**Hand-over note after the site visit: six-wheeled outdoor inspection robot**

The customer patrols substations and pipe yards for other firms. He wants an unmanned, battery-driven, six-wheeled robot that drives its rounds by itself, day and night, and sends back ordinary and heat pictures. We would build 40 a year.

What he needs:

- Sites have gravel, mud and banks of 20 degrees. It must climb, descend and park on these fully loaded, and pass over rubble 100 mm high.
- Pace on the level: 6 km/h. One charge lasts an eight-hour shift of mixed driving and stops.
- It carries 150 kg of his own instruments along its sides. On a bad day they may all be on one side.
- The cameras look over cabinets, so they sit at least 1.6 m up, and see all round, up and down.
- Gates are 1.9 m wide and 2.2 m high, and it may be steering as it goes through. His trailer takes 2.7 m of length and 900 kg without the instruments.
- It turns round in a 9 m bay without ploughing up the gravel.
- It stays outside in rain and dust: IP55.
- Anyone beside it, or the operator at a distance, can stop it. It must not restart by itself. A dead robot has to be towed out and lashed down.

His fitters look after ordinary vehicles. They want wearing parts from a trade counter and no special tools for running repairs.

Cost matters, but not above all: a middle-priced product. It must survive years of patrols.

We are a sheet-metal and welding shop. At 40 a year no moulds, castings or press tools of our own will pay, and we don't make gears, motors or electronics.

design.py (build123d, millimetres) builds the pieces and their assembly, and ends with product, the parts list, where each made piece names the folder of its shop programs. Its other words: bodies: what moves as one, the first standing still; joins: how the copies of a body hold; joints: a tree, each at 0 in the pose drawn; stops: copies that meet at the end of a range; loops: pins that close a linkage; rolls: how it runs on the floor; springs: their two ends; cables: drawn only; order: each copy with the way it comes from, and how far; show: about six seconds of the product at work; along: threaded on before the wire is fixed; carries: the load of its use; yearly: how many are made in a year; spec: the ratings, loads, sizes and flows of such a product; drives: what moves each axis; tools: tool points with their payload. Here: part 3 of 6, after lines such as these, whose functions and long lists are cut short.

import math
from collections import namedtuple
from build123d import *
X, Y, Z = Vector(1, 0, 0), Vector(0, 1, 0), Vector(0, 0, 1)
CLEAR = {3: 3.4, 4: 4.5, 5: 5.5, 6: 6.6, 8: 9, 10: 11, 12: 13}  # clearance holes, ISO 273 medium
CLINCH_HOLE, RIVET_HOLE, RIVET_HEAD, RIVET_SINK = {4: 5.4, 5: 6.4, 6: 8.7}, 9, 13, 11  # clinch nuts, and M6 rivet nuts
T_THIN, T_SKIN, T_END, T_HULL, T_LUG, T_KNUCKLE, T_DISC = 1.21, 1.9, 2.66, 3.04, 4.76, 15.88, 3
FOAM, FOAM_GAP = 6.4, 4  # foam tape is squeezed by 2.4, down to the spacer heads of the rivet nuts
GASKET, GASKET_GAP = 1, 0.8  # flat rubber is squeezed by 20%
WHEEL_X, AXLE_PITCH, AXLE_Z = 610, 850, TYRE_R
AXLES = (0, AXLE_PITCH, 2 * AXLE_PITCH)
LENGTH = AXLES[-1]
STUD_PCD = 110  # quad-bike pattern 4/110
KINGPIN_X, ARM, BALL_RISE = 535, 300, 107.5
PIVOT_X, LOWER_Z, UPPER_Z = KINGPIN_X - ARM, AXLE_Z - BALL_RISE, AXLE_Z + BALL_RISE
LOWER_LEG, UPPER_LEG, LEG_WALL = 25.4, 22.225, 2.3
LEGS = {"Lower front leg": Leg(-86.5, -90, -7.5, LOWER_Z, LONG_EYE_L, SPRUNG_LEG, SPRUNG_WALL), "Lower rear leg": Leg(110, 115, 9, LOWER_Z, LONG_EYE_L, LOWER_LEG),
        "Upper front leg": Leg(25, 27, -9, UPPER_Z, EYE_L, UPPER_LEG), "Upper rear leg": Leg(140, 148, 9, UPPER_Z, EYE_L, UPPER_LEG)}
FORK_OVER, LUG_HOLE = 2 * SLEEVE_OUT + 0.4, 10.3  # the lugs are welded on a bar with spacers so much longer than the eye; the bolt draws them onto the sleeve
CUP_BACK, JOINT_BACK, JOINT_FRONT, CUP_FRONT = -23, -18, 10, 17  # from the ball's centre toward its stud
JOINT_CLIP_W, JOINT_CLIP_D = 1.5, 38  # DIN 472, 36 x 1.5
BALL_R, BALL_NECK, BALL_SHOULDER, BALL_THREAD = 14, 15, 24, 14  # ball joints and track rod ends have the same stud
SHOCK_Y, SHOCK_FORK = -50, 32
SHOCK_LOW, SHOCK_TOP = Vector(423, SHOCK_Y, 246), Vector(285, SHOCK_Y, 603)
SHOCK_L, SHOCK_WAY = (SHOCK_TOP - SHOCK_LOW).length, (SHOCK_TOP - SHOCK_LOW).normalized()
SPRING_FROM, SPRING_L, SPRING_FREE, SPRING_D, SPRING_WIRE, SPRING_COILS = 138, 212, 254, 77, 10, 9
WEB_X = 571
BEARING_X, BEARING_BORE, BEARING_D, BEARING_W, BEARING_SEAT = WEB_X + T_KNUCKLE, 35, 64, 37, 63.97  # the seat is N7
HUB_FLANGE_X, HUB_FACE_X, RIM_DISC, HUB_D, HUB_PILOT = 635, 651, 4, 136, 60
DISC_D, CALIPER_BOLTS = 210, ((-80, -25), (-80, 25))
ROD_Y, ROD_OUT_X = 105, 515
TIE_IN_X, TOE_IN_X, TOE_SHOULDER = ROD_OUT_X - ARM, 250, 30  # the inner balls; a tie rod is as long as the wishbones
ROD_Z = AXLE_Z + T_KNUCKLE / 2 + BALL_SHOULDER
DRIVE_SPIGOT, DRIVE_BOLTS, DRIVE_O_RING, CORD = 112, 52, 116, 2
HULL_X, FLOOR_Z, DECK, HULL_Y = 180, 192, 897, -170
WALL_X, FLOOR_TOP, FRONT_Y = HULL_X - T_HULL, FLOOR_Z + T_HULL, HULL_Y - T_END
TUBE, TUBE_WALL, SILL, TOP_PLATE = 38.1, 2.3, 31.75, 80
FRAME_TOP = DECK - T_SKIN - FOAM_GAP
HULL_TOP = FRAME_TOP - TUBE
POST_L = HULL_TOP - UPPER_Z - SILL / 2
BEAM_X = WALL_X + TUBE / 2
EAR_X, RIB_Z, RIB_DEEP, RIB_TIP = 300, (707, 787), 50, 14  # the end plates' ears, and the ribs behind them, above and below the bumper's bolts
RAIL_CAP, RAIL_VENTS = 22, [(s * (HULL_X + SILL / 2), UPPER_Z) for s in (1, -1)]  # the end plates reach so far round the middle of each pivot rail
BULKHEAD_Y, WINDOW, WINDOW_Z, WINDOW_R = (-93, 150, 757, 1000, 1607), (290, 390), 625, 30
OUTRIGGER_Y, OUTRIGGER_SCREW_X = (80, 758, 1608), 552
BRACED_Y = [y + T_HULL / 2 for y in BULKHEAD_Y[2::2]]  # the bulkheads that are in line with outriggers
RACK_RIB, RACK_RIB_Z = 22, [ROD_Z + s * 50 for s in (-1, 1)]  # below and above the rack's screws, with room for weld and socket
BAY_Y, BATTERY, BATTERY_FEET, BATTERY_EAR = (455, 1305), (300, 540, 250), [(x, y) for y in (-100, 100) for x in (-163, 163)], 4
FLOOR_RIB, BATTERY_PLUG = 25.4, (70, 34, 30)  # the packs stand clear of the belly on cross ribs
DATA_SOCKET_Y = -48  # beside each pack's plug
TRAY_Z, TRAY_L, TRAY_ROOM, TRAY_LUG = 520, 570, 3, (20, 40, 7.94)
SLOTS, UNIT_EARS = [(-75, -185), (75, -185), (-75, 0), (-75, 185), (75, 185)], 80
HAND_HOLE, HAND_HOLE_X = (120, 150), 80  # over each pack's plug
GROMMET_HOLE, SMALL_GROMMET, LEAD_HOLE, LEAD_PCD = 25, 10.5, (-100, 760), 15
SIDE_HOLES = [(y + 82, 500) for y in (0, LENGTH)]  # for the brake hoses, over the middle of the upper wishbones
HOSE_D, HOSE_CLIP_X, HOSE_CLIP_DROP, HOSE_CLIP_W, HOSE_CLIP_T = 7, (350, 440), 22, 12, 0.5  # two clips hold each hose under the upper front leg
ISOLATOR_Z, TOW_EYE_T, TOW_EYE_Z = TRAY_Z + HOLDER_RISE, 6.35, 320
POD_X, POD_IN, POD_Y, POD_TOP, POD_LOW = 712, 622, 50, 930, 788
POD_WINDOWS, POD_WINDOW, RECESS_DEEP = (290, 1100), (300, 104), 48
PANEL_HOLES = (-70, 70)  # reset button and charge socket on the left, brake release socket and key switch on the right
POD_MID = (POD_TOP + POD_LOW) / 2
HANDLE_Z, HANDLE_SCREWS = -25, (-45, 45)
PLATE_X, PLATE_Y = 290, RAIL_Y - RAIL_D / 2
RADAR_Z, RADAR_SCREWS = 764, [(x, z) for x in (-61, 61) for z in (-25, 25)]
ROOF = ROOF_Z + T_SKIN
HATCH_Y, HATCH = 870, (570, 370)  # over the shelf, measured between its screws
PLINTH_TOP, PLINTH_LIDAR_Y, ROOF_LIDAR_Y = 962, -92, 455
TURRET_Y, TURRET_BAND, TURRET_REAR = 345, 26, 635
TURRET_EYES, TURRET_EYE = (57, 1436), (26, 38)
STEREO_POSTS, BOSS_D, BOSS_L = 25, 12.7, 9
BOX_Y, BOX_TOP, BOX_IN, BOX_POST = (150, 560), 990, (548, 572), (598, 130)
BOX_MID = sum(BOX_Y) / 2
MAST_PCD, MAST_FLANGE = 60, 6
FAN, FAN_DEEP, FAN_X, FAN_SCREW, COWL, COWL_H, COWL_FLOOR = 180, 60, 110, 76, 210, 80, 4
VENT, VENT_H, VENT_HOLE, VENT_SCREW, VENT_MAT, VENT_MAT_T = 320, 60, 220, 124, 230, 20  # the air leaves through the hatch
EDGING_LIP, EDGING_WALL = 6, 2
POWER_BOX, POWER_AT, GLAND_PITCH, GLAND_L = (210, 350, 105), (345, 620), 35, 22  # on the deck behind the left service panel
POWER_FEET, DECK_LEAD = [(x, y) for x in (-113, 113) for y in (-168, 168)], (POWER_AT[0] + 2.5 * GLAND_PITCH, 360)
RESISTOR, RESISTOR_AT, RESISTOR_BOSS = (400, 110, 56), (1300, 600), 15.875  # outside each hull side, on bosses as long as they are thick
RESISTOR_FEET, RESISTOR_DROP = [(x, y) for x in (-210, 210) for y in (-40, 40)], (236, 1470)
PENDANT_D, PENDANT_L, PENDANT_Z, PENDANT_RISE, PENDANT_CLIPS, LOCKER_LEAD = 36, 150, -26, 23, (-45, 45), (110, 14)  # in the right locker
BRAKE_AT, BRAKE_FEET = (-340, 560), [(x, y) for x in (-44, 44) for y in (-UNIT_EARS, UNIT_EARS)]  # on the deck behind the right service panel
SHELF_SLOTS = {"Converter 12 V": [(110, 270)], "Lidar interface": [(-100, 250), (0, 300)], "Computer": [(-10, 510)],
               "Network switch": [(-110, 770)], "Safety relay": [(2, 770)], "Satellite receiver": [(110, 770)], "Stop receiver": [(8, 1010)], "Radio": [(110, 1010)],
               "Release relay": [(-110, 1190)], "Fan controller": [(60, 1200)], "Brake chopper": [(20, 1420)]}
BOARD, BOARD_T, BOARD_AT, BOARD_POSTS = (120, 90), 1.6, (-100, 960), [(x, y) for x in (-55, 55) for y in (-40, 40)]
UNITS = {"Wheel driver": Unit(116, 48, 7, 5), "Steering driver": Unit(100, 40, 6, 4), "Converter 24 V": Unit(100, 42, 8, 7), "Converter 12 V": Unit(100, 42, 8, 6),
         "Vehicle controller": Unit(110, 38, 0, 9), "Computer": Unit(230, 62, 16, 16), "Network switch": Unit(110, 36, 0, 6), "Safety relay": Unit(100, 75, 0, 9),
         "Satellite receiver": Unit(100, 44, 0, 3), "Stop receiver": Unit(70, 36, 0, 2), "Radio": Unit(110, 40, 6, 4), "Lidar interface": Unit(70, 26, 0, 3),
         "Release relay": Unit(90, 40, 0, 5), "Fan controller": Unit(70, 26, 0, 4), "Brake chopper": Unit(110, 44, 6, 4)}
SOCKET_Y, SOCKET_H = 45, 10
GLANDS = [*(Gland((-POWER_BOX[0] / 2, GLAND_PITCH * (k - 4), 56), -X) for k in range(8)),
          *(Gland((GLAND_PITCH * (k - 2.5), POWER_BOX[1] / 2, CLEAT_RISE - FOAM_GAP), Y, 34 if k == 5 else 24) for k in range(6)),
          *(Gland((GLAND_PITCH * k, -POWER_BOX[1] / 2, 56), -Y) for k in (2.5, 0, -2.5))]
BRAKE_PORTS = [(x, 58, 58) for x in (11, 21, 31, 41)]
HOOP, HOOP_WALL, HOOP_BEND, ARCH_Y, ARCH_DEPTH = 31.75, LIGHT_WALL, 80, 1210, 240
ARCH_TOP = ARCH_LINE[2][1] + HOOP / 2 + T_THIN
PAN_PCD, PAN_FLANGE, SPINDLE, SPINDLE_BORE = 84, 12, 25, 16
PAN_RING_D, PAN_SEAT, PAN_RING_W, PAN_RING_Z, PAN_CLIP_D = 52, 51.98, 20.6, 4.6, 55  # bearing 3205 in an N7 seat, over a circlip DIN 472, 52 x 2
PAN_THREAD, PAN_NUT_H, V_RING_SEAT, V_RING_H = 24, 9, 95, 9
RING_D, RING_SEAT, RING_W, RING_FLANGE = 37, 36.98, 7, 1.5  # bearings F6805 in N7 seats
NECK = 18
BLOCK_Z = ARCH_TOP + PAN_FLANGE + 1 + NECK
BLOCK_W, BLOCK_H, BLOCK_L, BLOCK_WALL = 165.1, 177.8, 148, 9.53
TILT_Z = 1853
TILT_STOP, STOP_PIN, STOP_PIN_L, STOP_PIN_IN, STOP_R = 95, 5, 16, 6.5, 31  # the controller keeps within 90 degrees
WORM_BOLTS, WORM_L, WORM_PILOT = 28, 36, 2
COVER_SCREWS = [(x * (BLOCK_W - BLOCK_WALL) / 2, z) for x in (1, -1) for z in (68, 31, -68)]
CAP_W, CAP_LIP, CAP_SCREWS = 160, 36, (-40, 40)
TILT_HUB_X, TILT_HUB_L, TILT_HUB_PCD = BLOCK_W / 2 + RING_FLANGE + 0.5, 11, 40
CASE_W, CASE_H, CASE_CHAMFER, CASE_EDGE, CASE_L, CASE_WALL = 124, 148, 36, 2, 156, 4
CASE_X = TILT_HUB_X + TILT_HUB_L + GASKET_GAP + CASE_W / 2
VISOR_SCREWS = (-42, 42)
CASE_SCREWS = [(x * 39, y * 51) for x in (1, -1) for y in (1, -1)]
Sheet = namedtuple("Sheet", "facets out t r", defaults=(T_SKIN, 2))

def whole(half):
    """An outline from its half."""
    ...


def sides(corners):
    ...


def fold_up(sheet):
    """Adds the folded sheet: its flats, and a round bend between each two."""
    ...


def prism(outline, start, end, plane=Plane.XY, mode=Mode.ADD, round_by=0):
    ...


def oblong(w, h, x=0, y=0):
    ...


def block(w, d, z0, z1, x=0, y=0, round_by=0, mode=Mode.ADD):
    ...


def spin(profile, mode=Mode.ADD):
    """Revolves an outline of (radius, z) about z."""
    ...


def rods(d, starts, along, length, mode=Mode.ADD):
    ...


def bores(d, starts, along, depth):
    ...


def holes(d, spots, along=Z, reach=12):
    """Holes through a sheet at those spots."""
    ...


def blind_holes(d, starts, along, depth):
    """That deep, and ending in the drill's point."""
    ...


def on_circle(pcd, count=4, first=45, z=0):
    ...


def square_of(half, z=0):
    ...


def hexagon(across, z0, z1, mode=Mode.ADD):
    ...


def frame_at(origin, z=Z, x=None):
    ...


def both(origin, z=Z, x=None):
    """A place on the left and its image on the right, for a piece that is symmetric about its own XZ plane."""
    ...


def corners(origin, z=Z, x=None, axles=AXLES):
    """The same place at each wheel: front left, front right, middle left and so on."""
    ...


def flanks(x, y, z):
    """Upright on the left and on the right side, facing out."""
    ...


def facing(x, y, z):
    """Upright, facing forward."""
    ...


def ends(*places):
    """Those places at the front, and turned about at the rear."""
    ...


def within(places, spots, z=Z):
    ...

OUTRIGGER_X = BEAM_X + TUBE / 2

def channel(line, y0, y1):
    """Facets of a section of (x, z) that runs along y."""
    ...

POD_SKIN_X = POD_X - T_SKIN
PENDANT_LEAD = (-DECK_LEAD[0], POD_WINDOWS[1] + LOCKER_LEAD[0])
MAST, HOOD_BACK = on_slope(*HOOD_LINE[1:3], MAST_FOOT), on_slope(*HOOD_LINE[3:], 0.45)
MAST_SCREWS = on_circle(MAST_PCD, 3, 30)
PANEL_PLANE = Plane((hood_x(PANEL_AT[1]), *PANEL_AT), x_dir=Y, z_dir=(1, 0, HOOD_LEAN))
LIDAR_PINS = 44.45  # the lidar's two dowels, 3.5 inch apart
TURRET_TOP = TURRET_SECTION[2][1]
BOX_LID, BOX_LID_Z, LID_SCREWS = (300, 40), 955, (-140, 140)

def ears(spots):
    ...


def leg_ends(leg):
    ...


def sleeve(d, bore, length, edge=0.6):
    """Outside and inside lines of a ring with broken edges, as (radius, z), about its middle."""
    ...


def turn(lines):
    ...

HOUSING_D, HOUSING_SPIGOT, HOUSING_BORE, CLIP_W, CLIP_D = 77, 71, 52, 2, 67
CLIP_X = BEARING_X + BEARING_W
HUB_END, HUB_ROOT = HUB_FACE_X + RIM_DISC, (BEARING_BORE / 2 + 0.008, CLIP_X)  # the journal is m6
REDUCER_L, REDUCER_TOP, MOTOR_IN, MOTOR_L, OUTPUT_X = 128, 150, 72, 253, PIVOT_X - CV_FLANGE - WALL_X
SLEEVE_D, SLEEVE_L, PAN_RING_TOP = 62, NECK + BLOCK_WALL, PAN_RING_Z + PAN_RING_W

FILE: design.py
PAN_SHOULDER, PAN_NUT_Z = PAN_FLANGE + 1 + PAN_RING_Z, PAN_FLANGE + 1 + SLEEVE_L + WORM_L + 12
SPINDLE_TOP, SPINDLE_R = PAN_NUT_Z + PAN_NUT_H + 2, SPINDLE / 2 - 0.01  # a sliding fit: the nut clamps worm wheel and inner ring on the shoulder
PAN_FLAT_Z, FLAT, FLAT_W, PAN_THREAD_Z = PAN_NUT_Z - 6, 1, 5.56, PAN_NUT_Z - 3
PAN_BASE = [[(56, 0), (56, PAN_FLANGE - 1), (55, PAN_FLANGE), (16.5, PAN_FLANGE), (16.5, PAN_SHOULDER), (SPINDLE_R, PAN_SHOULDER), (SPINDLE_R, PAN_THREAD_Z - 0.5), (PAN_THREAD / 2, PAN_THREAD_Z),
             (PAN_THREAD / 2, SPINDLE_TOP - 1), (PAN_THREAD / 2 - 1, SPINDLE_TOP)], [(SPINDLE_BORE / 2, 0), (SPINDLE_BORE / 2, SPINDLE_TOP)]]
PAN_SLEEVE = [[(V_RING_SEAT / 2 - 0.8, 0), (V_RING_SEAT / 2, 0.8), (V_RING_SEAT / 2, V_RING_H - 1), (50, V_RING_H - 1), (50, NECK), (SLEEVE_D / 2 - 0.02, NECK), (SLEEVE_D / 2 - 0.02, SLEEVE_L - 1), (SLEEVE_D / 2 - 0.8, SLEEVE_L - 0.2)],
              [(PAN_RING_D / 2 + 0.5, 0), (PAN_SEAT / 2, 0.5), (PAN_SEAT / 2, PAN_RING_TOP), (RING_SEAT / 2, PAN_RING_TOP), (RING_SEAT / 2, SLEEVE_L - 0.5), (RING_D / 2 + 0.3, SLEEVE_L - 0.2)]]
PAN_GROOVE = (PAN_RING_Z - CLIP_W - 0.15, PAN_RING_Z)
TILT_HALF, TILT_UP = CASE_X - CASE_W / 2, TILT_Z - BLOCK_Z
TILT_BORE, HUB_SET_Z = 14, 4.2
TILT_SHAFT = [sleeve(SPINDLE - 0.025, TILT_BORE, 2 * TILT_HALF)[0], [(TILT_BORE / 2, -TILT_HALF), (TILT_BORE / 2, TILT_HALF)]]
TILT_FLATS = (-TILT_HUB_X - HUB_SET_Z, BLOCK_W / 2 - BLOCK_WALL - WORM_L - 6, TILT_HUB_X + HUB_SET_Z)
TILT_HUB_R, O_RING_Z, O_RING_R = 26, TILT_HUB_L - 1.3 * CORD, SPINDLE / 2 + 0.8 * CORD  # the O-ring is squeezed by 20% onto the shaft, beyond the flat
TILT_HUB = [[(14.4, -0.5), (14.4, 0.5), (TILT_HUB_R, 0.5), (TILT_HUB_R, TILT_HUB_L - 0.5), (TILT_HUB_R - 0.5, TILT_HUB_L)],
            [(SPINDLE / 2 + 0.51, -0.5), (SPINDLE / 2 + 0.01, 0), (SPINDLE / 2 + 0.01, O_RING_Z), (O_RING_R, O_RING_Z), (O_RING_R, TILT_HUB_L)]]
STOP_ANGLE = math.radians(TILT_STOP) + math.asin(STOP_PIN / STOP_R)
STOP_PINS = [(-STOP_R * math.cos(STOP_ANGLE), TILT_UP + s * STOP_R * math.sin(STOP_ANGLE)) for s in (1, -1)]  # each hub's pin swings between two of these


def make_pan_base():
    with BuildPart() as base:
        turn(PAN_BASE)
        bores(8, on_circle(PAN_PCD), Z, PAN_FLANGE)
        block(30, 2 * FLAT, PAN_FLAT_Z - FLAT_W / 2, PAN_FLAT_Z + FLAT_W / 2, y=-SPINDLE / 2, mode=Mode.SUBTRACT)
    return base.part


def make_pan_sleeve():
    with BuildPart() as part:
        turn(PAN_SLEEVE)
        bores(PAN_CLIP_D, [(0, 0, PAN_GROOVE[0])], Z, PAN_GROOVE[1] - PAN_GROOVE[0])
        bores(CLEAR[5], square_of(WORM_BOLTS), Z, NECK)
        bores(10, square_of(WORM_BOLTS), Z, 5.5)
    return part.part


def make_head_block():
    """A length of box section lying along y, its underside on z = 0."""
    with BuildPart() as body:
        prism(oblong(BLOCK_W, BLOCK_H, 0, BLOCK_H / 2), -BLOCK_L / 2, BLOCK_L / 2, Plane.XZ, round_by=BLOCK_WALL + 3)
        prism(oblong(BLOCK_W - 2 * BLOCK_WALL, BLOCK_H - 2 * BLOCK_WALL, 0, BLOCK_H / 2), -BLOCK_L / 2, BLOCK_L / 2, Plane.XZ, Mode.SUBTRACT, 3)
        bores(SLEEVE_D, [(0, 0, 0)], Z, BLOCK_WALL)
        bores(CLEAR[5], square_of(WORM_BOLTS), Z, BLOCK_WALL)
        holes(RING_SEAT, [(0, 0, TILT_UP)], X, BLOCK_W)
        bores(CLEAR[5], [(BLOCK_W / 2, y, TILT_UP + z) for y, z, _ in square_of(WORM_BOLTS)], -X, BLOCK_WALL)
        holes(4, [(0, y, BLOCK_H) for y in CAP_SCREWS])
        for s in (1, -1):
            blind_holes(STOP_PIN, [(s * BLOCK_W / 2, y, z) for y, z in STOP_PINS], -X * s, STOP_PIN_IN)
            bores(4, [(x, s * BLOCK_L / 2, BLOCK_H / 2 + z) for x, z in COVER_SCREWS], -Y * s, 10)
            bores(3.3, [(x, s * BLOCK_L / 2, BLOCK_H / 2 + z) for x, z in COVER_SCREWS], -Y * s, 13)
    return body.part


def make_flanged_ring():
    with BuildPart() as outer:
        spin([(15.7, 0), (20, 0), (20, RING_FLANGE), (RING_D / 2, RING_FLANGE), (RING_D / 2, RING_W), (15.7, RING_W)])
    return outer.part


def make_head_cover():
    with BuildPart() as cover:
        block(BLOCK_W, BLOCK_H, 0, T_HULL, round_by=BLOCK_WALL + 3)
        holes(CLEAR[4], COVER_SCREWS)
    return cover.part


CAP_HALF = BLOCK_L / 2 + GASKET_GAP + T_HULL + 3
HEAD_CAP = Sheet([channel(whole([(CAP_HALF, -CAP_LIP), (CAP_HALF, 0)]), -CAP_W / 2, CAP_W / 2)[k] for k in (1, 0, 2)], Z, T_THIN, 2)


def make_head_cap():
    """A sun shield over the head block; its own y lies across the robot."""
    with BuildPart() as cap:
        fold_up(HEAD_CAP)
        holes(CLEAR[4], [(x, 0) for x in CAP_SCREWS])
    return cap.part


def make_head_gasket():
    with BuildPart() as gasket:
        block(BLOCK_W, BLOCK_H, 0, GASKET, round_by=BLOCK_WALL + 3)
        block(BLOCK_W - 2 * BLOCK_WALL - 4, BLOCK_H - 2 * BLOCK_WALL - 4, 0, GASKET, round_by=3, mode=Mode.SUBTRACT)
        holes(CLEAR[4], COVER_SCREWS)
    return gasket.part


def make_cable_bush():
    with BuildPart() as bush:
        spin([(4.5, -5), (6.03, -5), (6.03, 0), (7.5, 0), (7.5, 1), (4.5, 1)])
    return bush.part


def make_tilt_shaft():
    with BuildPart() as shaft:
        turn(TILT_SHAFT)
        for z in TILT_FLATS:
            block(2 * FLAT, 30, z - FLAT_W / 2, z + FLAT_W / 2, x=SPINDLE / 2, mode=Mode.SUBTRACT)
        bores(12, [(0, 0, 0)], X, SPINDLE)
    return shaft.part


def make_tilt_hub():
    with BuildPart() as hub:
        turn(TILT_HUB)
        bores(CLEAR[4], on_circle(TILT_HUB_PCD), Z, TILT_HUB_L)
        bores(8, on_circle(TILT_HUB_PCD), Z, 5)
        bores(5, [(0, 0, HUB_SET_Z)], X, 27)
        blind_holes(STOP_PIN, [(-TILT_HUB_R, 0, HUB_SET_Z)], X, STOP_PIN_IN)
    return hub.part


def make_hub_gasket():
    with BuildPart() as gasket:
        rods(2 * TILT_HUB_R, [(0, 0, 0)], Z, GASKET)
        holes(SPINDLE + 0.4, [(0, 0)])
        holes(CLEAR[4], on_circle(TILT_HUB_PCD))
    return gasket.part


def make_pan_seal():
    """V-ring: stretched onto the sleeve, it turns with it, and its lip runs on the base's flange."""
    r = V_RING_SEAT / 2 - 1
    with BuildPart() as seal:
        spin([(r, 2.5), (r + 5.5, -0.2), (r + 6, 0.8), (r + 2, 3.2), (r + 6, 3.2), (r + 6, V_RING_H), (r, V_RING_H)])
    return seal.part


def make_pan_nut():
    with BuildPart() as part:
        turn(sleeve(38, PAN_THREAD, PAN_NUT_H))
        with PolarLocations(19, 4):
            Box(4, 5, PAN_NUT_H, mode=Mode.SUBTRACT)
    return part.part


def octagon(less=0):
    w, h, c = CASE_W / 2 - less, CASE_H / 2 - less, CASE_CHAMFER - less * (2 - math.sqrt(2))
    return whole([(w - c, -h), (w, c - h), (w, h - c), (w - c, h)])


def case_room():
    """The extrusion's hollow: an octagon with a screw rib in the middle of each chamfer."""
    room = []
    for k, (a, b) in enumerate(sides([Vector(p) for p in octagon(CASE_WALL)])):
        along, mid = (b - a).normalized(), (a + b) / 2
        rib = [mid + along * u + Z.cross(along) * v for u, v in ((-7, 0), (-4, 7), (4, 7), (7, 0))]
        room += [a, *(rib if k % 2 == 0 else [])]
    return [(p.X, p.Y) for p in room]


def make_camera_case():
    with BuildPart() as case:
        prism(octagon(), -CASE_L / 2, CASE_L / 2, round_by=CASE_EDGE)
        prism(case_room(), -CASE_L / 2, CASE_L / 2, mode=Mode.SUBTRACT)
        for s in (1, -1):
            bores(4, [(*p, s * CASE_L / 2) for p in CASE_SCREWS], -Z * s, 10)
            bores(3.3, [(*p, s * CASE_L / 2) for p in CASE_SCREWS], -Z * s, 13)
        holes(12, [(CASE_W / 2, 0, 0)], X, 6)
        holes(4, [(CASE_W / 2, y, z) for y, z, _ in on_circle(TILT_HUB_PCD)], X, 6)
        holes(4, [(0, CASE_H / 2, z) for z in VISOR_SCREWS], Y, 6)
    return case.part


def make_case_gasket():
    with BuildPart() as gasket:
        prism(octagon(), 0, GASKET, round_by=CASE_EDGE)
        prism(case_room(), 0, GASKET, mode=Mode.SUBTRACT)
        holes(CLEAR[4], CASE_SCREWS)
    return gasket.part


VISOR = Sheet([channel(octagon()[2:6], 20 - CASE_L / 2, CASE_L / 2 + 13)[k] for k in (1, 0, 2)], Z, T_THIN, 1.5)


def make_visor():
    with BuildPart() as visor:
        fold_up(VISOR)
        holes(CLEAR[4], [(0, y, CASE_H / 2) for y in VISOR_SCREWS])
    return visor.part


DAY_LENS, THERMAL_LENS, FINDER, CORE_SCREWS = (42, -4), (62, -8), (44, 26, 0, 47), (-20, 20)


def case_plate(lens=None, finder=False):
    with BuildPart() as plate:
        prism(octagon(), 0, T_HULL, round_by=CASE_EDGE)
        holes(CLEAR[4], CASE_SCREWS)
        if lens:
            holes(lens[0], [(0, lens[1])])
        else:
            holes(CLEAR[4], [(x, 0) for x in CORE_SCREWS])
        if finder:
            prism(oblong(*FINDER), 0, T_HULL, mode=Mode.SUBTRACT, round_by=3)
    return plate.part


def make_day_face():
    return case_plate(DAY_LENS)


def make_thermal_face():
    return case_plate(THERMAL_LENS, True)


def make_case_back():
    return case_plate()


def camera_core(lens):
    """Stands on the case's back and looks along z."""
    with BuildPart() as core:
        block(56, 64, 0, 100, y=lens[1], round_by=5)
        rods(lens[0] - 4, [(0, lens[1], CASE_L - 7)], -Z, CASE_L - 100)
        bores(4, [(x, 0, 0) for x in CORE_SCREWS], Z, 10)
    return core.part


def pane(d):
    with BuildPart() as glass:
        rods(d + 10, [(0, 0, 0)], -Z, 3)
    return glass.part


def make_finder():
    with BuildPart() as finder:
        block(FINDER[0] + 8, FINDER[1] + 8, -50, 0, round_by=3)
    return finder.part


def make_worm_case():
    """Hollow-shaft worm gearmotor: mounting face on z = 0, the motor lies beside the wheel. Its pilot centres it on the bearing's seat."""
    with BuildPart() as case:
        block(68, 68, 0, WORM_L, round_by=5)
        rods(30, [(-34, 44, WORM_L / 2)], X, 50)
        rods(35, [(16, 44, WORM_L / 2)], X, 46)
        rods(RING_SEAT - 0.03, [(0, 0, 0)], -Z, WORM_PILOT)
        holes(34.1, [(0, 0)], reach=WORM_L)
        bores(5, square_of(WORM_BOLTS), Z, 14)
    return case.part


def make_worm_output():
    nose = PAN_RING_TOP - SLEEVE_L
    with BuildPart() as output:
        spin([(SPINDLE / 2 + 0.01, nose), (16, nose), (16, 1), (17, 1), (17, WORM_L + 0.5), (21, WORM_L + 0.5), (21, WORM_L + 12), (SPINDLE / 2 + 0.01, WORM_L + 12)])
        bores(5, [(0, 0, WORM_L + 6)], -Y, 22)
    return output.part


def make_head_controller():
    with BuildPart() as unit:
        block(90, 56, 0, 14, round_by=3)
        block(60, 10, 14, 20, y=14)
    return unit.part


def make_head_converter():
    with BuildPart() as unit:
        block(26, 52, 0, 16, round_by=3)
    return unit.part


def make_slip_ring():
    with BuildPart() as capsule:
        spin([(0, -24), (SPINDLE_BORE / 2, -24), (SPINDLE_BORE / 2, 0), (10.5, 0), (10.5, 2), (3, 2), (3, 6), (0, 6)])
    return capsule.part


# ---------------------------------------------------------------- bought sensors and electrics

LIDAR_R, LIDAR_BASE, LIDAR_WINDOW, LIDAR_H, ROOF_LIDAR_H = 51.5, 13, 70, 102, 85
LIDAR_GLAND = (-LIDAR_R - 20, 0, 7)


def make_lidar_base():
    with BuildPart() as base:
        spin([(0, 0), (LIDAR_R, 0), (LIDAR_R, LIDAR_BASE), (0, LIDAR_BASE)])
        rods(11, [LIDAR_GLAND], X, 24)
        rods(4, [(x, 0, 0) for x in (-LIDAR_PINS, LIDAR_PINS)], -Z, T_SKIN + GASKET_GAP)
        rods(10, [(0, 0, LIDAR_BASE)], Z, 40)
        bores(6.35, [(0, 0, 0)], Z, 10)  # 1/4-20 UNC
    return base.part


def lidar_window(height, closed):
    r = LIDAR_R - 0.5
    with BuildPart() as window:
        spin([(r - 3, LIDAR_BASE), (r, LIDAR_BASE), *([(r, height - 4), (r - 4, height), (0, height), (0, height - 3), (r - 3, height - 6)] if closed else [(r, height), (r - 3, height)])])
    return window.part

def make_lidar_cap():
    with BuildPart() as cap:
        spin([(0, LIDAR_WINDOW), (LIDAR_R, LIDAR_WINDOW), (LIDAR_R, LIDAR_H - 1.5), (LIDAR_R - 1.5, LIDAR_H), (0, LIDAR_H)])
        for k in range(4):
            block(40, 110, LIDAR_WINDOW + 5 + 6.5 * k, LIDAR_WINDOW + 8 + 6.5 * k, y=0, x=-LIDAR_R + 12, mode=Mode.SUBTRACT)
            block(100, 40, LIDAR_WINDOW + 5 + 6.5 * k, LIDAR_WINDOW + 8 + 6.5 * k, x=-28, y=-LIDAR_R - 4, mode=Mode.SUBTRACT)
    return cap.part


def make_lidar_rotor():
    with BuildPart() as rotor:
        spin([(5.05, LIDAR_BASE + 0.2), (12, LIDAR_BASE + 0.2), (12, 17), (44, 17), (44, LIDAR_WINDOW - 3), (0, LIDAR_WINDOW - 3), (0, 54), (5.05, 54)])
        block(20, 70, 22, LIDAR_WINDOW - 8, x=40, mode=Mode.SUBTRACT)
    return rotor.part


def turned(profile, thread=0, depth=0):
    with BuildPart() as part:
        spin([(0, profile[0][1]), *profile, (0, profile[-1][1])])
        if thread:
            bores(thread, [(0, 0, profile[0][1])], Z, depth)
    return part.part


MAST_STEM, MAST_TOP, ANTENNA_SOCKET, PUCK_STUD = 88, 316, 44, 14


def make_mast_foot():
    with BuildPart() as foot:
        spin([(0, 0), (38, 0), (38, MAST_FLANGE), (23, MAST_FLANGE), (19, 11), (12, 13), (0, 13)])
        holes(CLEAR[5], MAST_SCREWS)
    return foot.part


def make_puck():
    return turned([(6, -PUCK_STUD), (6, 0), (40, 0), (40, 10), (34, 20), (20, 24)])


def make_lifting_eye():
    with BuildPart() as eye:
        rods(20, [(0, 0, 0)], Z, 8.5)
        with Locations(Plane.XZ.shift_origin((0, 0, 18))):
            Torus(14, 4)
        bores(8, [(0, 0, 0)], Z, 12)
    return eye.part


def make_satellite_antenna():
    with BuildPart() as dish:
        spin([(0, 0), (13, 0), (14, 14), (26, 24), (66, 26), (70, 29), (70, 42), (62, 47), (40, 54), (0, 58)])
        rods(11, [(ANTENNA_SOCKET, 0, 26)], -Z, 30)  # TNC socket
    return dish.part


def make_radar():
    with BuildPart() as radar:
        block(106, 84, 0, 26, round_by=6)
        block(84, 74, 26, 29, x=-4, round_by=5)
        for z in sorted({z for _, z in RADAR_SCREWS}):
            block(136, 14, 0, 4, y=z, round_by=6)
        block(28, 24, 3, 23, x=-64, round_by=3)
        block(4, 12, 9, 17, x=53)  # breather
        holes(CLEAR[4], RADAR_SCREWS)
    return radar.part


def make_eye_camera():
    with BuildPart() as camera:
        block(26, 26, 0, 22, round_by=3)
        spin([(0, -14), (6, -14), (6, 10), (10, 10), (10, 34), (7, 34), (7, 32), (0, 33)])
        rods(14, [(10, 0, 11)], X, 16)
    return camera.part


def make_stereo_camera():
    """Its face lies on two bosses; the lenses look along z."""
    with BuildPart() as camera:
        block(160, 46, -20, 0, round_by=5)
        for x in (-TURRET_EYES[0], TURRET_EYES[0]):
            block(TURRET_EYE[0] + 6, TURRET_EYE[1] + 6, 0, 3, x=x)
            rods(15, [(x, 0, 3)], Z, 3)
        holes(CLEAR[3], [(x, 0, -10) for x in (-STEREO_POSTS, STEREO_POSTS)])
    return camera.part


def make_battery():
    """With a two-pole plug, a data socket, two handles and four screw ears."""
    w, l, h = BATTERY
    with BuildPart() as pack:
        block(w, l, 0, h - 25, round_by=12)
        block(w + 4, l + 4, h - 25, h, round_by=14)
        block(*BATTERY_PLUG[:2], h, h + BATTERY_PLUG[2], x=HAND_HOLE_X, round_by=3)
        rods(15, [(HAND_HOLE_X, DATA_SOCKET_Y, h)], Z, BATTERY_PLUG[2])
        for y in (-160, 160):
            block(130, 16, h, h + 36, y=y)
            block(106, 16, h, h + 26, y=y, mode=Mode.SUBTRACT)
        for x, y in BATTERY_FEET[1::2]:
            block(2 * (x + 9), 40, 0, BATTERY_EAR, y=y, round_by=5)
        holes(CLEAR[6], BATTERY_FEET)
    return pack.part


def make_power_box():
    """Its lid comes off over the fuses."""
    w, l, h = POWER_BOX
    with BuildPart() as box:
        block(w, l, 0, h - 12, round_by=2)
        block(w - 6, l - 6, h - 12, h, round_by=6)
        for x, y in POWER_FEET[2:]:
            block(2 * (x + 8), 18, 0, 3, y=y, round_by=4)
        for at, way, across in GLANDS:
            with BuildSketch(Plane(at, x_dir=Z, z_dir=way)) as flats:
                RegularPolygon(across / 2, 6, major_radius=False)
            extrude(flats.sketch, GLAND_L - 5)
            rods(across - 4, [at], way, GLAND_L)
        holes(CLEAR[6], POWER_FEET)
    return box.part


ISOLATOR_L, ISOLATOR_NECK, STEM, STEM_L, HANDLE_SEAT = 56, 16, 9, 12, 15


def make_isolator():
    """Its neck stands through the end plate, and a square stem carries the handle."""
    with BuildPart() as switch:
        spin([(0, -ISOLATOR_L), (38, -ISOLATOR_L), (38, 0), (12, 0), (12, ISOLATOR_NECK), (0, ISOLATOR_NECK)])
        block(STEM, STEM, ISOLATOR_NECK, ISOLATOR_NECK + STEM_L)
        bores(4, [(0, 0, ISOLATOR_NECK + STEM_L)], -Z, 10)
    return switch.part


def make_isolator_handle():
    with BuildPart() as handle:
        rods(26, [(0, 0, 0)], Z, 14)
        block(14, 70, 14, 32, round_by=6)
        block(STEM + 0.2, STEM + 0.2, 0, STEM_L, mode=Mode.SUBTRACT)
        bores(CLEAR[4], [(0, 0, 0)], Z, HANDLE_SEAT)
        bores(9, [(0, 0, HANDLE_SEAT)], Z, 20)
    return handle.part


def module(name):
    """A boxed unit on a base plate with two screw ears, and a socket on its lid."""
    w, h, fins, _ = UNITS[name]
    with BuildPart() as unit:
        block(w, 2 * UNIT_EARS + 14, 0, 3, round_by=4)
        block(w, 2 * UNIT_EARS - 18, 3, h, round_by=4)
        for k in range(fins):
            block(3, 80, h, h + 12, x=(w - 14) * (k / (fins - 1) - 0.5), y=-25)
        block(w - 30, 20, h, h + SOCKET_H, y=SOCKET_Y, round_by=3)
        holes(CLEAR[4], ears([(0, 0)]))
    return unit.part


def make_brake_unit():
    """Electric push rod, master cylinder and reservoir."""
    with BuildPart() as unit:
        block(110, 2 * UNIT_EARS + 14, 0, 3, round_by=4)
        block(100, 44, 3, 70, y=-46, round_by=8)
        rods(44, [(-26, -24, 30)], Y, 80)
        rods(32, [(26, -24, 30)], Y, 90)
        rods(36, [(26, 20, 40)], Z, 50)
        block(44, 14, 30, BRAKE_PORTS[0][2], x=26, y=BRAKE_PORTS[0][1])
        holes(CLEAR[6], BRAKE_FEET)
    return unit.part


def make_fan():
    """Draws air in at z = 0, and blows along z."""
    with BuildPart() as fan:
        block(FAN, FAN, 0, FAN_DEEP, round_by=8)
        bores(FAN - 8, [(0, 0, 0)], Z, FAN_DEEP)
        rods(64, [(0, 0, 6)], Z, FAN_DEEP - 6)
        with BuildSketch(Plane.XY.offset(FAN_DEEP - 5)) as struts, PolarLocations(0, 3):
            Rectangle(FAN - 4, 6)
        extrude(struts.sketch, 5)
        bores(4, square_of(FAN_SCREW), Z, 20)
    return fan.part


def make_fan_cowl():
    """Open only toward +y, which is down the hood's slope; the filter mat in it isn't drawn"""
    with BuildPart() as cowl:
        block(COWL, COWL, 0, COWL_H, round_by=8)
        block(COWL - 16, COWL, COWL_FLOOR, COWL_H - 3, y=4, mode=Mode.SUBTRACT)
        block(2 * FAN_SCREW - 16, FAN, 0, COWL_FLOOR, mode=Mode.SUBTRACT)
        rods(14, square_of(FAN_SCREW), Z, COWL_H)
        bores(CLEAR[4], square_of(FAN_SCREW), Z, COWL_FLOOR)
        bores(10, square_of(FAN_SCREW, COWL_FLOOR), Z, COWL_H)
    return cowl.part


def make_roof_vent():
    """A kerb that holds the filter mat, under a lid on four posts."""
    with BuildPart() as vent:
        block(VENT, VENT, 24, VENT_H, round_by=20)
        block(VENT - 5, VENT - 5, 24, VENT_H - 2.5, round_by=17.5, mode=Mode.SUBTRACT)
        block(2 * VENT_SCREW + 20, 2 * VENT_SCREW + 20, 0, 4, round_by=10)
        block(VENT_MAT + 6, VENT_MAT + 6, 4, 32, round_by=13)
        block(VENT_MAT, VENT_MAT, 0, VENT_MAT_T, round_by=10, mode=Mode.SUBTRACT)
        block(VENT_HOLE, VENT_HOLE, 0, 32, round_by=10, mode=Mode.SUBTRACT)
        rods(14, square_of(VENT_SCREW), Z, VENT_H)
        bores(5, square_of(VENT_SCREW), Z, 12)
    return vent.part


def make_vent_mat():
    """Pleated fleece in a frame, which passes the air and stops dust and spray. It lies on the edge of the hatch's hole, under the kerb's shoulder."""
    with BuildPart() as mat:
        block(VENT_MAT, VENT_MAT, 0, VENT_MAT_T, round_by=10)
    return mat.part


def make_braking_resistor():
    """A sealed element under a ribbed touch guard, on a heat shield with four screw holes. It has a gland in each long side; the lower one is plugged."""
    l, w, h = RESISTOR
    with BuildPart() as resistor:
        block(l + 40, w, 0, 3, round_by=5)
        block(l, w, 3, h, round_by=4)
        with Locations((0, 0, h)), GridLocations(24, 1, 16, 1):
            Box(8, w, 8, mode=Mode.SUBTRACT)
        rods(20, [(RESISTOR_DROP[1] - RESISTOR_AT[0], -w / 2 - GLAND_L, RESISTOR_DROP[0] - HULL_X - RESISTOR_BOSS)], Y, w + 2 * GLAND_L)
        holes(CLEAR[6], RESISTOR_FEET)
    return resistor.part


def make_release_pendant():
    """A grip along z, with its trigger between the places where the clips hold it."""
    with BuildPart() as grip:
        Cylinder(PENDANT_D / 2, PENDANT_L)
        fillet(grip.edges().filter_by(GeomType.CIRCLE), 6)
        block(14, 12, -30, 30, y=PENDANT_D / 2, round_by=3)
    return grip.part


def make_pendant_clip():
    """About the grip's axis; its base lies toward -x."""
    with BuildPart() as clip:
        Cylinder(PENDANT_D / 2 + 2, 16)
        block(4, 30, -8, 8, 2 - PENDANT_RISE)
        holes(PENDANT_D, [(0, 0)])
        block(PENDANT_D, PENDANT_D - 1.5, -8, 8, PENDANT_D / 2, mode=Mode.SUBTRACT)
    return clip.part


def make_hose_clip():
    """A band that is wrapped round the wishbone's leg, which runs along z, and drawn tight; its eye for the hose lies toward -x."""
    with BuildPart() as clip:
        Cylinder(UPPER_LEG / 2 + HOSE_CLIP_T, HOSE_CLIP_W)
        block(HOSE_CLIP_DROP, 2 * HOSE_CLIP_T, -HOSE_CLIP_W / 2, HOSE_CLIP_W / 2, -HOSE_CLIP_DROP / 2)
        rods(HOSE_D + 2 * HOSE_CLIP_T, [(-HOSE_CLIP_DROP, 0, -HOSE_CLIP_W / 2)], Z, HOSE_CLIP_W)
        holes(UPPER_LEG, [(0, 0)])
        holes(HOSE_D, [(-HOSE_CLIP_DROP, 0)])
    return clip.part


def make_door_handle():
    with BuildPart() as handle:
        rods(16, [(x, 0, 0) for x in HANDLE_SCREWS], Z, 18)
        block(120, 18, 16, 26, round_by=8)
        bores(6, [(x, 0, 0) for x in HANDLE_SCREWS], Z, 14)
    return handle.part


def make_box_post():
    with BuildPart() as post:
        hexagon(10, 0, BOX_TOP - DECK)
        rods(6, [(0, 0, 0)], -Z, 9)
        bores(6, [(0, 0, BOX_TOP - DECK)], -Z, 14)
    return post.part


LEAD_WAYS = [*((d, x, y) for d, (x, y, _) in zip((4, 4, 4, 4, 3, 4), on_circle(LEAD_PCD, 6, 0))), (6, 0, 0)]
PAIR_WAYS = [(5, 0, -4), (5, 0, 4)]


def grommet(hole, wall, *ways):
    """Each way, as (diameter, x, y), grips one cable."""
    r, lip = hole / 2, 2 if hole == GROMMET_HOLE else 0.9
    with BuildPart() as part:
        spin([(0, -lip), (r + 1.5 * lip, -lip), (r + 1.5 * lip, 0), (r, 0), (r, wall), (r + 0.6, wall), (r - 0.6, wall + 2 * lip), (0, wall + 2 * lip)])
        for d, x, y in ways:
            holes(d, [(x, -y)], Z, wall + hole)
    return part.part


def edge_strip(w, d, wall):
    """A rubber channel all round an opening that cables pass."""
    with BuildPart() as strip_:
        for over, z0, z1 in ((4, -2, 0), (0, 0, wall), (0.6, wall, wall + 2)):
            block(w + 2 * over, d + 2 * over, z0, z1, round_by=WINDOW_R + over)
        block(w - 5, d - 5, -2, wall + 2, round_by=WINDOW_R - 2.5, mode=Mode.SUBTRACT)
    return strip_.part


def notch_edging(wide, deep, wall):
    """A rubber channel round the three sides of a notch that opens toward +x; the notch's floor is at x = 0, the sheet lies on z = 0."""
    with BuildPart() as strip_:
        for over, z0, z1 in ((EDGING_LIP, -EDGING_WALL, 0), (0, 0, wall), (EDGING_LIP, wall, wall + EDGING_WALL)):
            block(2 * (deep + over), wide + 2 * over, z0, z1, deep, round_by=8 + over)
        block(2 * (deep - EDGING_WALL), wide - 2 * EDGING_WALL, -EDGING_WALL, wall + EDGING_WALL, deep, round_by=8 - EDGING_WALL, mode=Mode.SUBTRACT)
        split(bisect_by=Plane.YZ.offset(deep), keep=Keep.BOTTOM)
    return strip_.part


def well_edging(length):
    """The same channel, straight along y, on the edge of the deck, which lies toward +x."""
    with BuildPart() as strip_:
        block(EDGING_LIP + EDGING_WALL, length, -EDGING_WALL, T_SKIN + EDGING_WALL, (EDGING_LIP - EDGING_WALL) / 2)
        block(EDGING_LIP, length, 0, T_SKIN, EDGING_LIP / 2, mode=Mode.SUBTRACT)
    return strip_.part


def cleat(rise, pitch, *sizes):
    """Cables of those sizes are pushed in from above, side by side."""
    with BuildPart() as part:
        block(pitch * len(sizes) + 3, 30, 0, 3, round_by=3)
        block(pitch * len(sizes) + 3, 10, 3, rise + max(sizes) / 2)
        for k, d in enumerate(sizes):
            x = pitch * (k - (len(sizes) - 1) / 2)
            holes(d, [(x, 0, rise)], Y)
            block(0.8 * d, 12, rise, 2 * rise, x, mode=Mode.SUBTRACT)
    return part.part


# ---------------------------------------------------------------- standard fasteners

HEX_ACROSS = {6: 10, 8: 13, 10: 16, 12: 18, 14: 21, 20: 30}


def screw(d, length, head):
    with BuildPart() as part:
        rods(d, [(0, 0, 0)], -Z, length)
        if head == "hex":
            hexagon(HEX_ACROSS[d], 0, {8: 5.3, 10: 6.4}[d])
        elif head == "cap":
            rods({3: 5.5, 4: 7, 5: 8.5, 6: 10, 8: 13}[d], [(0, 0, 0)], Z, d)
            hexagon(0.8 * d, d / 2, d, Mode.SUBTRACT)
        elif head == "button":
            r = {3: 2.85, 4: 3.8, 5: 4.75, 6: 5.25, 8: 7}[round(d)]
            spin([(0, 0), (r, 0), (r, 0.08 * d), (0.8 * r, 0.36 * d), (0.42 * r, 0.55 * d), (0, 0.55 * d)])
            hexagon(0.6 * d, 0.2 * d, d, Mode.SUBTRACT)
        else:
            hexagon(d / 2, -d / 2, 0, Mode.SUBTRACT)
    return part.part


def nut(d, height, collar=0, across_flats=None):
    with BuildPart() as part:
        hexagon(across_flats or HEX_ACROSS[d], 0, height)
        if collar:
            rods(0.92 * HEX_ACROSS[d], [(0, 0, height)], Z, collar)
        bores(d, [(0, 0, 0)], Z, height + collar)
    return part.part


def make_rivet_nut():
    # the bulge that setting raises behind the sheet is left off
    with BuildPart() as part:
        spin([(0, -18), (RIVET_HOLE / 2, -18), (RIVET_HOLE / 2, 0), (RIVET_HEAD / 2, 0), (RIVET_HEAD / 2, FOAM_GAP), (3.3, FOAM_GAP), (3.3, -2), (3, -2), (3, -16), (0, -16)])
    return part.part


def make_sunk_rivet_nut():
    with BuildPart() as part:
        spin([(0, -18), (RIVET_HOLE / 2, -18), (RIVET_HOLE / 2, (RIVET_HOLE - RIVET_SINK) / 2), (RIVET_SINK / 2, 0), (3.3, 0), (3.3, -2), (3, -2), (3, -16), (0, -16)])
    return part.part


def clinch_nut(d):
    r, height = {4: (3.95, 2), 5: (4.35, 2), 6: (5.5, 4)}[d]
    with BuildPart() as part:
        spin([(d / 2, -0.9), (CLINCH_HOLE[d] / 2, -0.9), (CLINCH_HOLE[d] / 2, 0), (r, 0), (r, height), (d / 2, height)])
    return part.part


# ---------------------------------------------------------------- where everything goes

def by_corner(lists):
    """Sorts several lists of places wheel by wheel."""
    return [place for row in zip(*lists) for place in row]


def on_axles(x, axles=AXLES):
    return corners((x, 0, AXLE_Z), X, Y, axles)


def leg_places(name):
    start, end = leg_ends(LEGS[name])
    return [place * Rot(0, 0, 180 * (k % 2)) for k, place in enumerate(corners(start, end - start, Z))]


def lug_places(z):
    return by_corner([frame_at((s * PIVOT_X, axle + leg.pivot_y + way * (leg.eye + FORK_OVER + T_LUG) / 2, z), Y * s, X * s) for axle in AXLES for s in (1, -1)]
                     for leg in LEGS.values() if leg.z == z for way in (-1, 1))


BOLT_SIDES = (1, 1, -1, 1)  # the side of each pivot that its bolt comes from


def at_pivots(end, *levels):
    """The middle of each pivot (end 0), or the outside of its fork at the bolt's head (1) or nut (-1)."""
    return by_corner(corners((PIVOT_X, leg.pivot_y + s * end * ((leg.eye + FORK_OVER) / 2 + T_LUG), leg.z), Y * s) for leg, s in zip(LEGS.values(), BOLT_SIDES) if leg.z in levels)


def at_balls(inward):
    return by_corner(corners((KINGPIN_X, 0, z + s * inward), Z * s) for z, s in ((LOWER_Z, 1), (UPPER_Z, -1)))


def at_shock_eyes(s):
    """The upper bolt goes in from behind, so that it comes out with shroud and nose in place."""
    return by_corner(corners(eye + Y * (way * (SHOCK_FORK / 2 + cheek)), Y * way) for eye, cheek, way in ((SHOCK_LOW, T_HULL, s), (SHOCK_TOP, T_LUG, -s)))


def slot(tray, k):
    return TRAYS[tray] * Pos(*SLOTS[k])


def on_shelf(name):
    return [SHELF_TOP * Pos(*spot) for spot in SHELF_SLOTS[name]]


def under_leg(x, drop=0):
    """On the axis of the front left wishbone's upper front leg at that x, or so far below it."""
    return HOSE_LEG[0] + HOSE_WAY * ((x - PIVOT_X) / HOSE_WAY.X) - Z * drop


HERE = [Pos()]
BRAKED = AXLES[::2]
SHOCKS = corners(SHOCK_LOW, SHOCK_WAY, Y.cross(SHOCK_WAY))
DRIVES = corners((WALL_X, 0, AXLE_Z), X, Z)
TRACK_RODS = corners((ROD_OUT_X, ROD_Y, ROD_Z), -Z, -X)
RACK_ENDS, TOE_ANCHORS = both((TIE_IN_X, ROD_Y, ROD_Z), -X), corners((TOE_IN_X, ROD_Y, ROD_Z), -X, axles=AXLES[1:])
STEERING_ARMS = within(TRACK_RODS, [(0, 0, BALL_SHOULDER)])
TRAYS = [Pos(0, y, TRAY_Z) for y in BAY_Y]
SHELF_TOP = Pos(0, 0, DECK + T_HULL)
TRAY_UNITS = [slot(0, k) for k in range(5)] + [slot(1, k) for k in (0, 1, 3, 4)]
HOSE_LEG = leg_ends(LEGS["Upper front leg"])
HOSE_WAY = (HOSE_LEG[1] - HOSE_LEG[0]).normalized()
RESISTORS = both((HULL_X + RESISTOR_BOSS, *RESISTOR_AT), X, Y)
BOARD_PLACE = SHELF_TOP * Pos(*BOARD_AT, 12 - T_HULL)
PLATE_FACE, RECESS_X = PLATE_Y - T_SKIN, POD_SKIN_X - RECESS_DEEP
PENDANT = frame_at((-RECESS_X - PENDANT_RISE, POD_WINDOWS[1], POD_MID + PENDANT_Z), Y, -X)
PANEL_BARREL = [(11, -30), (11, 0), (15, 0)]
RESET_Y, SERVICE_Y = (POD_WINDOWS[0] + y for y in PANEL_HOLES)
BATTERIES, ISOLATOR = [Pos(0, y, FLOOR_TOP + FLOOR_RIB) for y in BAY_Y], [frame_at((0, LENGTH - HULL_Y, ISOLATOR_Z), Y)]
PANELS = both(PANEL_PLANE.origin, PANEL_PLANE.z_dir, Y)
LEDGES = within(PANELS, [(0, 0, -T_LUG)])
DOORS, BOX_LIDS = flanks(POD_X, POD_WINDOWS[1], POD_MID), flanks(POD_X, BOX_MID, BOX_LID_Z)
LIDARS = [Pos(0, y, z + T_SKIN + GASKET_GAP) for y, z in ((PLINTH_LIDAR_Y, PLINTH_TOP), (ROOF_LIDAR_Y, TURRET_TOP))]
HATCH_PLACE, FANS = Pos(0, HATCH_Y, ROOF), [HOOD_BACK.location * Pos(x, 0) for x in (-FAN_X, FAN_X)]
VENT_PLACE = HATCH_PLACE * Pos(0, 0, FOAM_GAP + T_HULL)
LEAD_GROMMETS = ends(frame_at((LEAD_HOLE[0], FRONT_Y, LEAD_HOLE[1]), Y))
POD_GROMMETS = [frame_at((*p, DECK), -Z) for p in whole([DECK_LEAD])]
STEREO_Y = TURRET_Y + BOSS_L
SEAT_UNDER = ARCH_TOP - T_THIN - T_LUG
PAN_BEARINGS = [Pos(0, ARCH_Y, ARCH_TOP + PAN_SHOULDER)]
TILT_BEARINGS = both((BLOCK_W / 2 + RING_FLANGE, ARCH_Y, TILT_Z), -X)
WORMS = [Pos(0, ARCH_Y, BLOCK_Z + BLOCK_WALL), frame_at((BLOCK_W / 2 - BLOCK_WALL, ARCH_Y, TILT_Z), -X, -Z)]
SET_OUT = SPINDLE / 2 - FLAT + 10
TILT_HUBS = both((TILT_HUB_X, ARCH_Y, TILT_Z), X)
HEAD_COVERS = [frame_at((0, ARCH_Y + s * (BLOCK_L / 2 + GASKET_GAP), BLOCK_Z + BLOCK_H / 2), Y * s, -X * s) for s in (-1, 1)]
CASE_FRONTS, CASE_BACKS = ([facing(s * CASE_X, ARCH_Y + y, TILT_Z) for s in (1, -1)] for y in (-CASE_L / 2 - GASKET_GAP, CASE_L / 2 + GASKET_GAP))

PLACES = {
    # Hull and frame
    "Hull floor": [Pos(0, 0, FLOOR_Z)],
    "Floor rib": [frame_at((-WALL_X, bay + y, FLOOR_TOP + FLOOR_RIB / 2), X, Z) for bay in BAY_Y for _, y in BATTERY_FEET[::2]],
    "Hull side": [frame_at((x, 0, 0), X) for x in (WALL_X, -HULL_X)],
    "End plate": ends(facing(0, HULL_Y, 0)),
    "End rib": ends(*[Pos(0, HULL_Y, z) for z in RIB_Z]),
    "Bulkhead": [facing(0, y + T_HULL, 0) for y in BULKHEAD_Y],
    "Rack rib": [Pos(0, BULKHEAD_Y[1] + T_HULL, z) for z in RACK_RIB_Z],
    "Bulkhead cap": [Pos(0, y, FRAME_TOP - T_HULL) for y in BRACED_Y],
    "Frame beam": both((BEAM_X, HULL_Y, HULL_TOP + TUBE / 2), Y, Z),
    "Top plate": ends(Pos(0, 0, FRAME_TOP - T_HULL)),
    "Pivot rail": both((HULL_X + SILL / 2, HULL_Y, UPPER_Z), Y, Z),
    "Outrigger": corners((OUTRIGGER_X, 0, HULL_TOP + TUBE / 2), X, Z, OUTRIGGER_Y),
    "Outrigger gusset": [frame_at((s * HULL_X, y, HULL_TOP), -Y * s, X * s) for y in BRACED_Y for s in (1, -1)],
    "Shock post": corners((HULL_X + SILL / 2, SHOCK_Y, HULL_TOP - POST_L)),
    "Lower lug": lug_places(LOWER_Z),
    "Upper lug": lug_places(UPPER_Z),
    "Shock lug": by_corner(corners(SHOCK_TOP + Y * (s * (SHOCK_FORK + T_LUG) / 2), Y) for s in (-1, 1)),
    "Toe web": [frame_at((s * HULL_X, y + ROD_Y, ROD_Z), -Y * s, X * s) for y in AXLES[1:] for s in (1, -1)],
    "Toe boss": within(TOE_ANCHORS, [(0, 0, TOE_SHOULDER)]),
    "Gaiter spigot": both((HULL_X, ROD_Y, ROD_Z), X),
    "Resistor boss": within(RESISTORS, RESISTOR_FEET, -Z),
    "Tow eye": both((WALL_X, LENGTH - FRONT_Y, TOW_EYE_Z), X),
    "Side tow eye": both((HULL_X + SILL, AXLE_PITCH / 2, UPPER_Z + (SILL + TOW_EYE_T) / 2)),
    "Left pod": HERE,
    "Right pod": HERE,
    "Recess": corners((POD_SKIN_X, 0, POD_MID), X, Y, POD_WINDOWS[:1]),
    "Locker": corners((POD_SKIN_X, 0, POD_MID), X, Y, POD_WINDOWS[1:]),
    "Side rail": both((POD_X - SILL / 2 - 2, POD_Y + T_LUG, POD_LOW - SILL / 2), Y, Z),
    "Pod end": ends(facing(0, POD_Y + T_LUG, 0), frame_at((0, POD_Y, 0), Y, -X)),
    "Hose grommet": [p for y, z in SIDE_HOLES for p in both((HULL_X, y, z), -X)],
    "Charge grommet": POD_GROMMETS[:1],
    "Switch grommet": POD_GROMMETS[1:],
    "Resistor grommet": both((*RESISTOR_DROP, DECK), -Z),
    "Pendant grommet": [frame_at((*PENDANT_LEAD, DECK), -Z), frame_at((-RECESS_X, PENDANT_LEAD[1], POD_MID + LOCKER_LEAD[1]), X)],
    "Front grommet": LEAD_GROMMETS[:1],
    "Rear grommet": LEAD_GROMMETS[1:],
    "Blank grommet": [frame_at((0, FRONT_Y, ISOLATOR_Z), Y)],
    "Rail grommet": ends(*[frame_at((x, FRONT_Y, z), Y) for x, z in RAIL_VENTS]),
    "Window edging": [facing(0, y + T_HULL, WINDOW_Z) for y in BULKHEAD_Y],
    # Wishbones and shock absorbers
    "Lower front leg": leg_places("Lower front leg"),
    "Lower rear leg": leg_places("Lower rear leg"),
    "Upper front leg": leg_places("Upper front leg"),
    "Upper rear leg": leg_places("Upper rear leg"),
    "Arm eye": at_pivots(0, UPPER_Z),
    "Long arm eye": at_pivots(0, LOWER_Z),
    "Ball cup": at_balls(0),
    "Shock seat": corners(SHOCK_LOW),
    "Pivot bush": by_corner(corners((PIVOT_X, leg.pivot_y + s * leg.eye / 2, leg.z), Y * s) for leg in LEGS.values() for s in (-1, 1)),
    "Pivot sleeve": at_pivots(0, UPPER_Z),
    "Long pivot sleeve": at_pivots(0, LOWER_Z),
    "Pivot bolt": at_pivots(1, UPPER_Z),
    "Long pivot bolt": at_pivots(1, LOWER_Z),
    "Pivot nut": [place * Rot(180, 0, 0) for place in at_pivots(-1, LOWER_Z, UPPER_Z)],
    "Ball joint housing": at_balls(0),
    "Ball stud": at_balls(0),
    "Ball joint boot": at_balls(0),
    "Ball joint circlip": at_balls(JOINT_BACK - JOINT_CLIP_W),
    "Ball nut": at_balls(BALL_SHOULDER + T_KNUCKLE),
    "Shock body": SHOCKS,
    "Preload collar": SHOCKS,
    "Shock rod": SHOCKS,
    "Spring": [place * Pos(0, 0, SPRING_FROM) for place in SHOCKS],
    "Shock bolt": at_shock_eyes(-1),
    "Shock nut": at_shock_eyes(1),
    # Knuckles, hubs, brakes and wheels
    "Knuckle": on_axles(0),
    "Knuckle ear": at_balls(BALL_SHOULDER),
    "Bearing housing": on_axles(0),
    "Steering arm": STEERING_ARMS[::2],
    "Right steering arm": STEERING_ARMS[1::2],
    "Wheel bearing outer ring": on_axles(BEARING_X),
    "Wheel bearing inner ring": on_axles(BEARING_X + BEARING_W / 2),
    "Wheel circlip": on_axles(CLIP_X),
    "Hub": on_axles(0),
    "Brake disc": on_axles(HUB_FLANGE_X - T_DISC, BRAKED),
    "Wheel stud": [p for y in AXLES for p in within(on_axles(HUB_FLANGE_X - T_DISC * (y in BRAKED), [y]), on_circle(STUD_PCD), -Z)],
    "Caliper": on_axles(0, BRAKED),
    "Caliper bolt": within(on_axles(WEB_X, BRAKED), [(*p, 0) for p in CALIPER_BOLTS], -Z),
    "Hose clip": by_corner(corners(under_leg(x), HOSE_WAY, Z, BRAKED) for x in HOSE_CLIP_X),
    "Rim": on_axles(WHEEL_X),
    "Tyre": [frame_at((s * WHEEL_X, y, AXLE_Z), -X) for y in AXLES for s in (1, -1)],
    "Wheel nut": within(on_axles(HUB_END), on_circle(STUD_PCD)),
    "Hub washer": on_axles(HUB_END),
    "Hub nut": on_axles(HUB_END + 3),
    # Wheel drives
    "Reducer": DRIVES,
    "Drive motor": [place * frame_at((REDUCER_TOP, 0, -MOTOR_IN), X) for place in DRIVES],
    "Drive output": DRIVES,
    "Reducer O-ring": within(DRIVES, [(0, 0, -0.375 * CORD)]),
    "Reducer screw": within(DRIVES, square_of(DRIVE_BOLTS, T_HULL)),
    "Inner CV cup": corners((PIVOT_X, 0, AXLE_Z), -X),
    "CV cage": by_corner(on_axles(x) for x in (PIVOT_X, KINGPIN_X)),
    "Half shaft": on_axles(PIVOT_X),
    "CV boot": by_corner([on_axles(PIVOT_X), corners((KINGPIN_X, 0, AXLE_Z), -X)]),
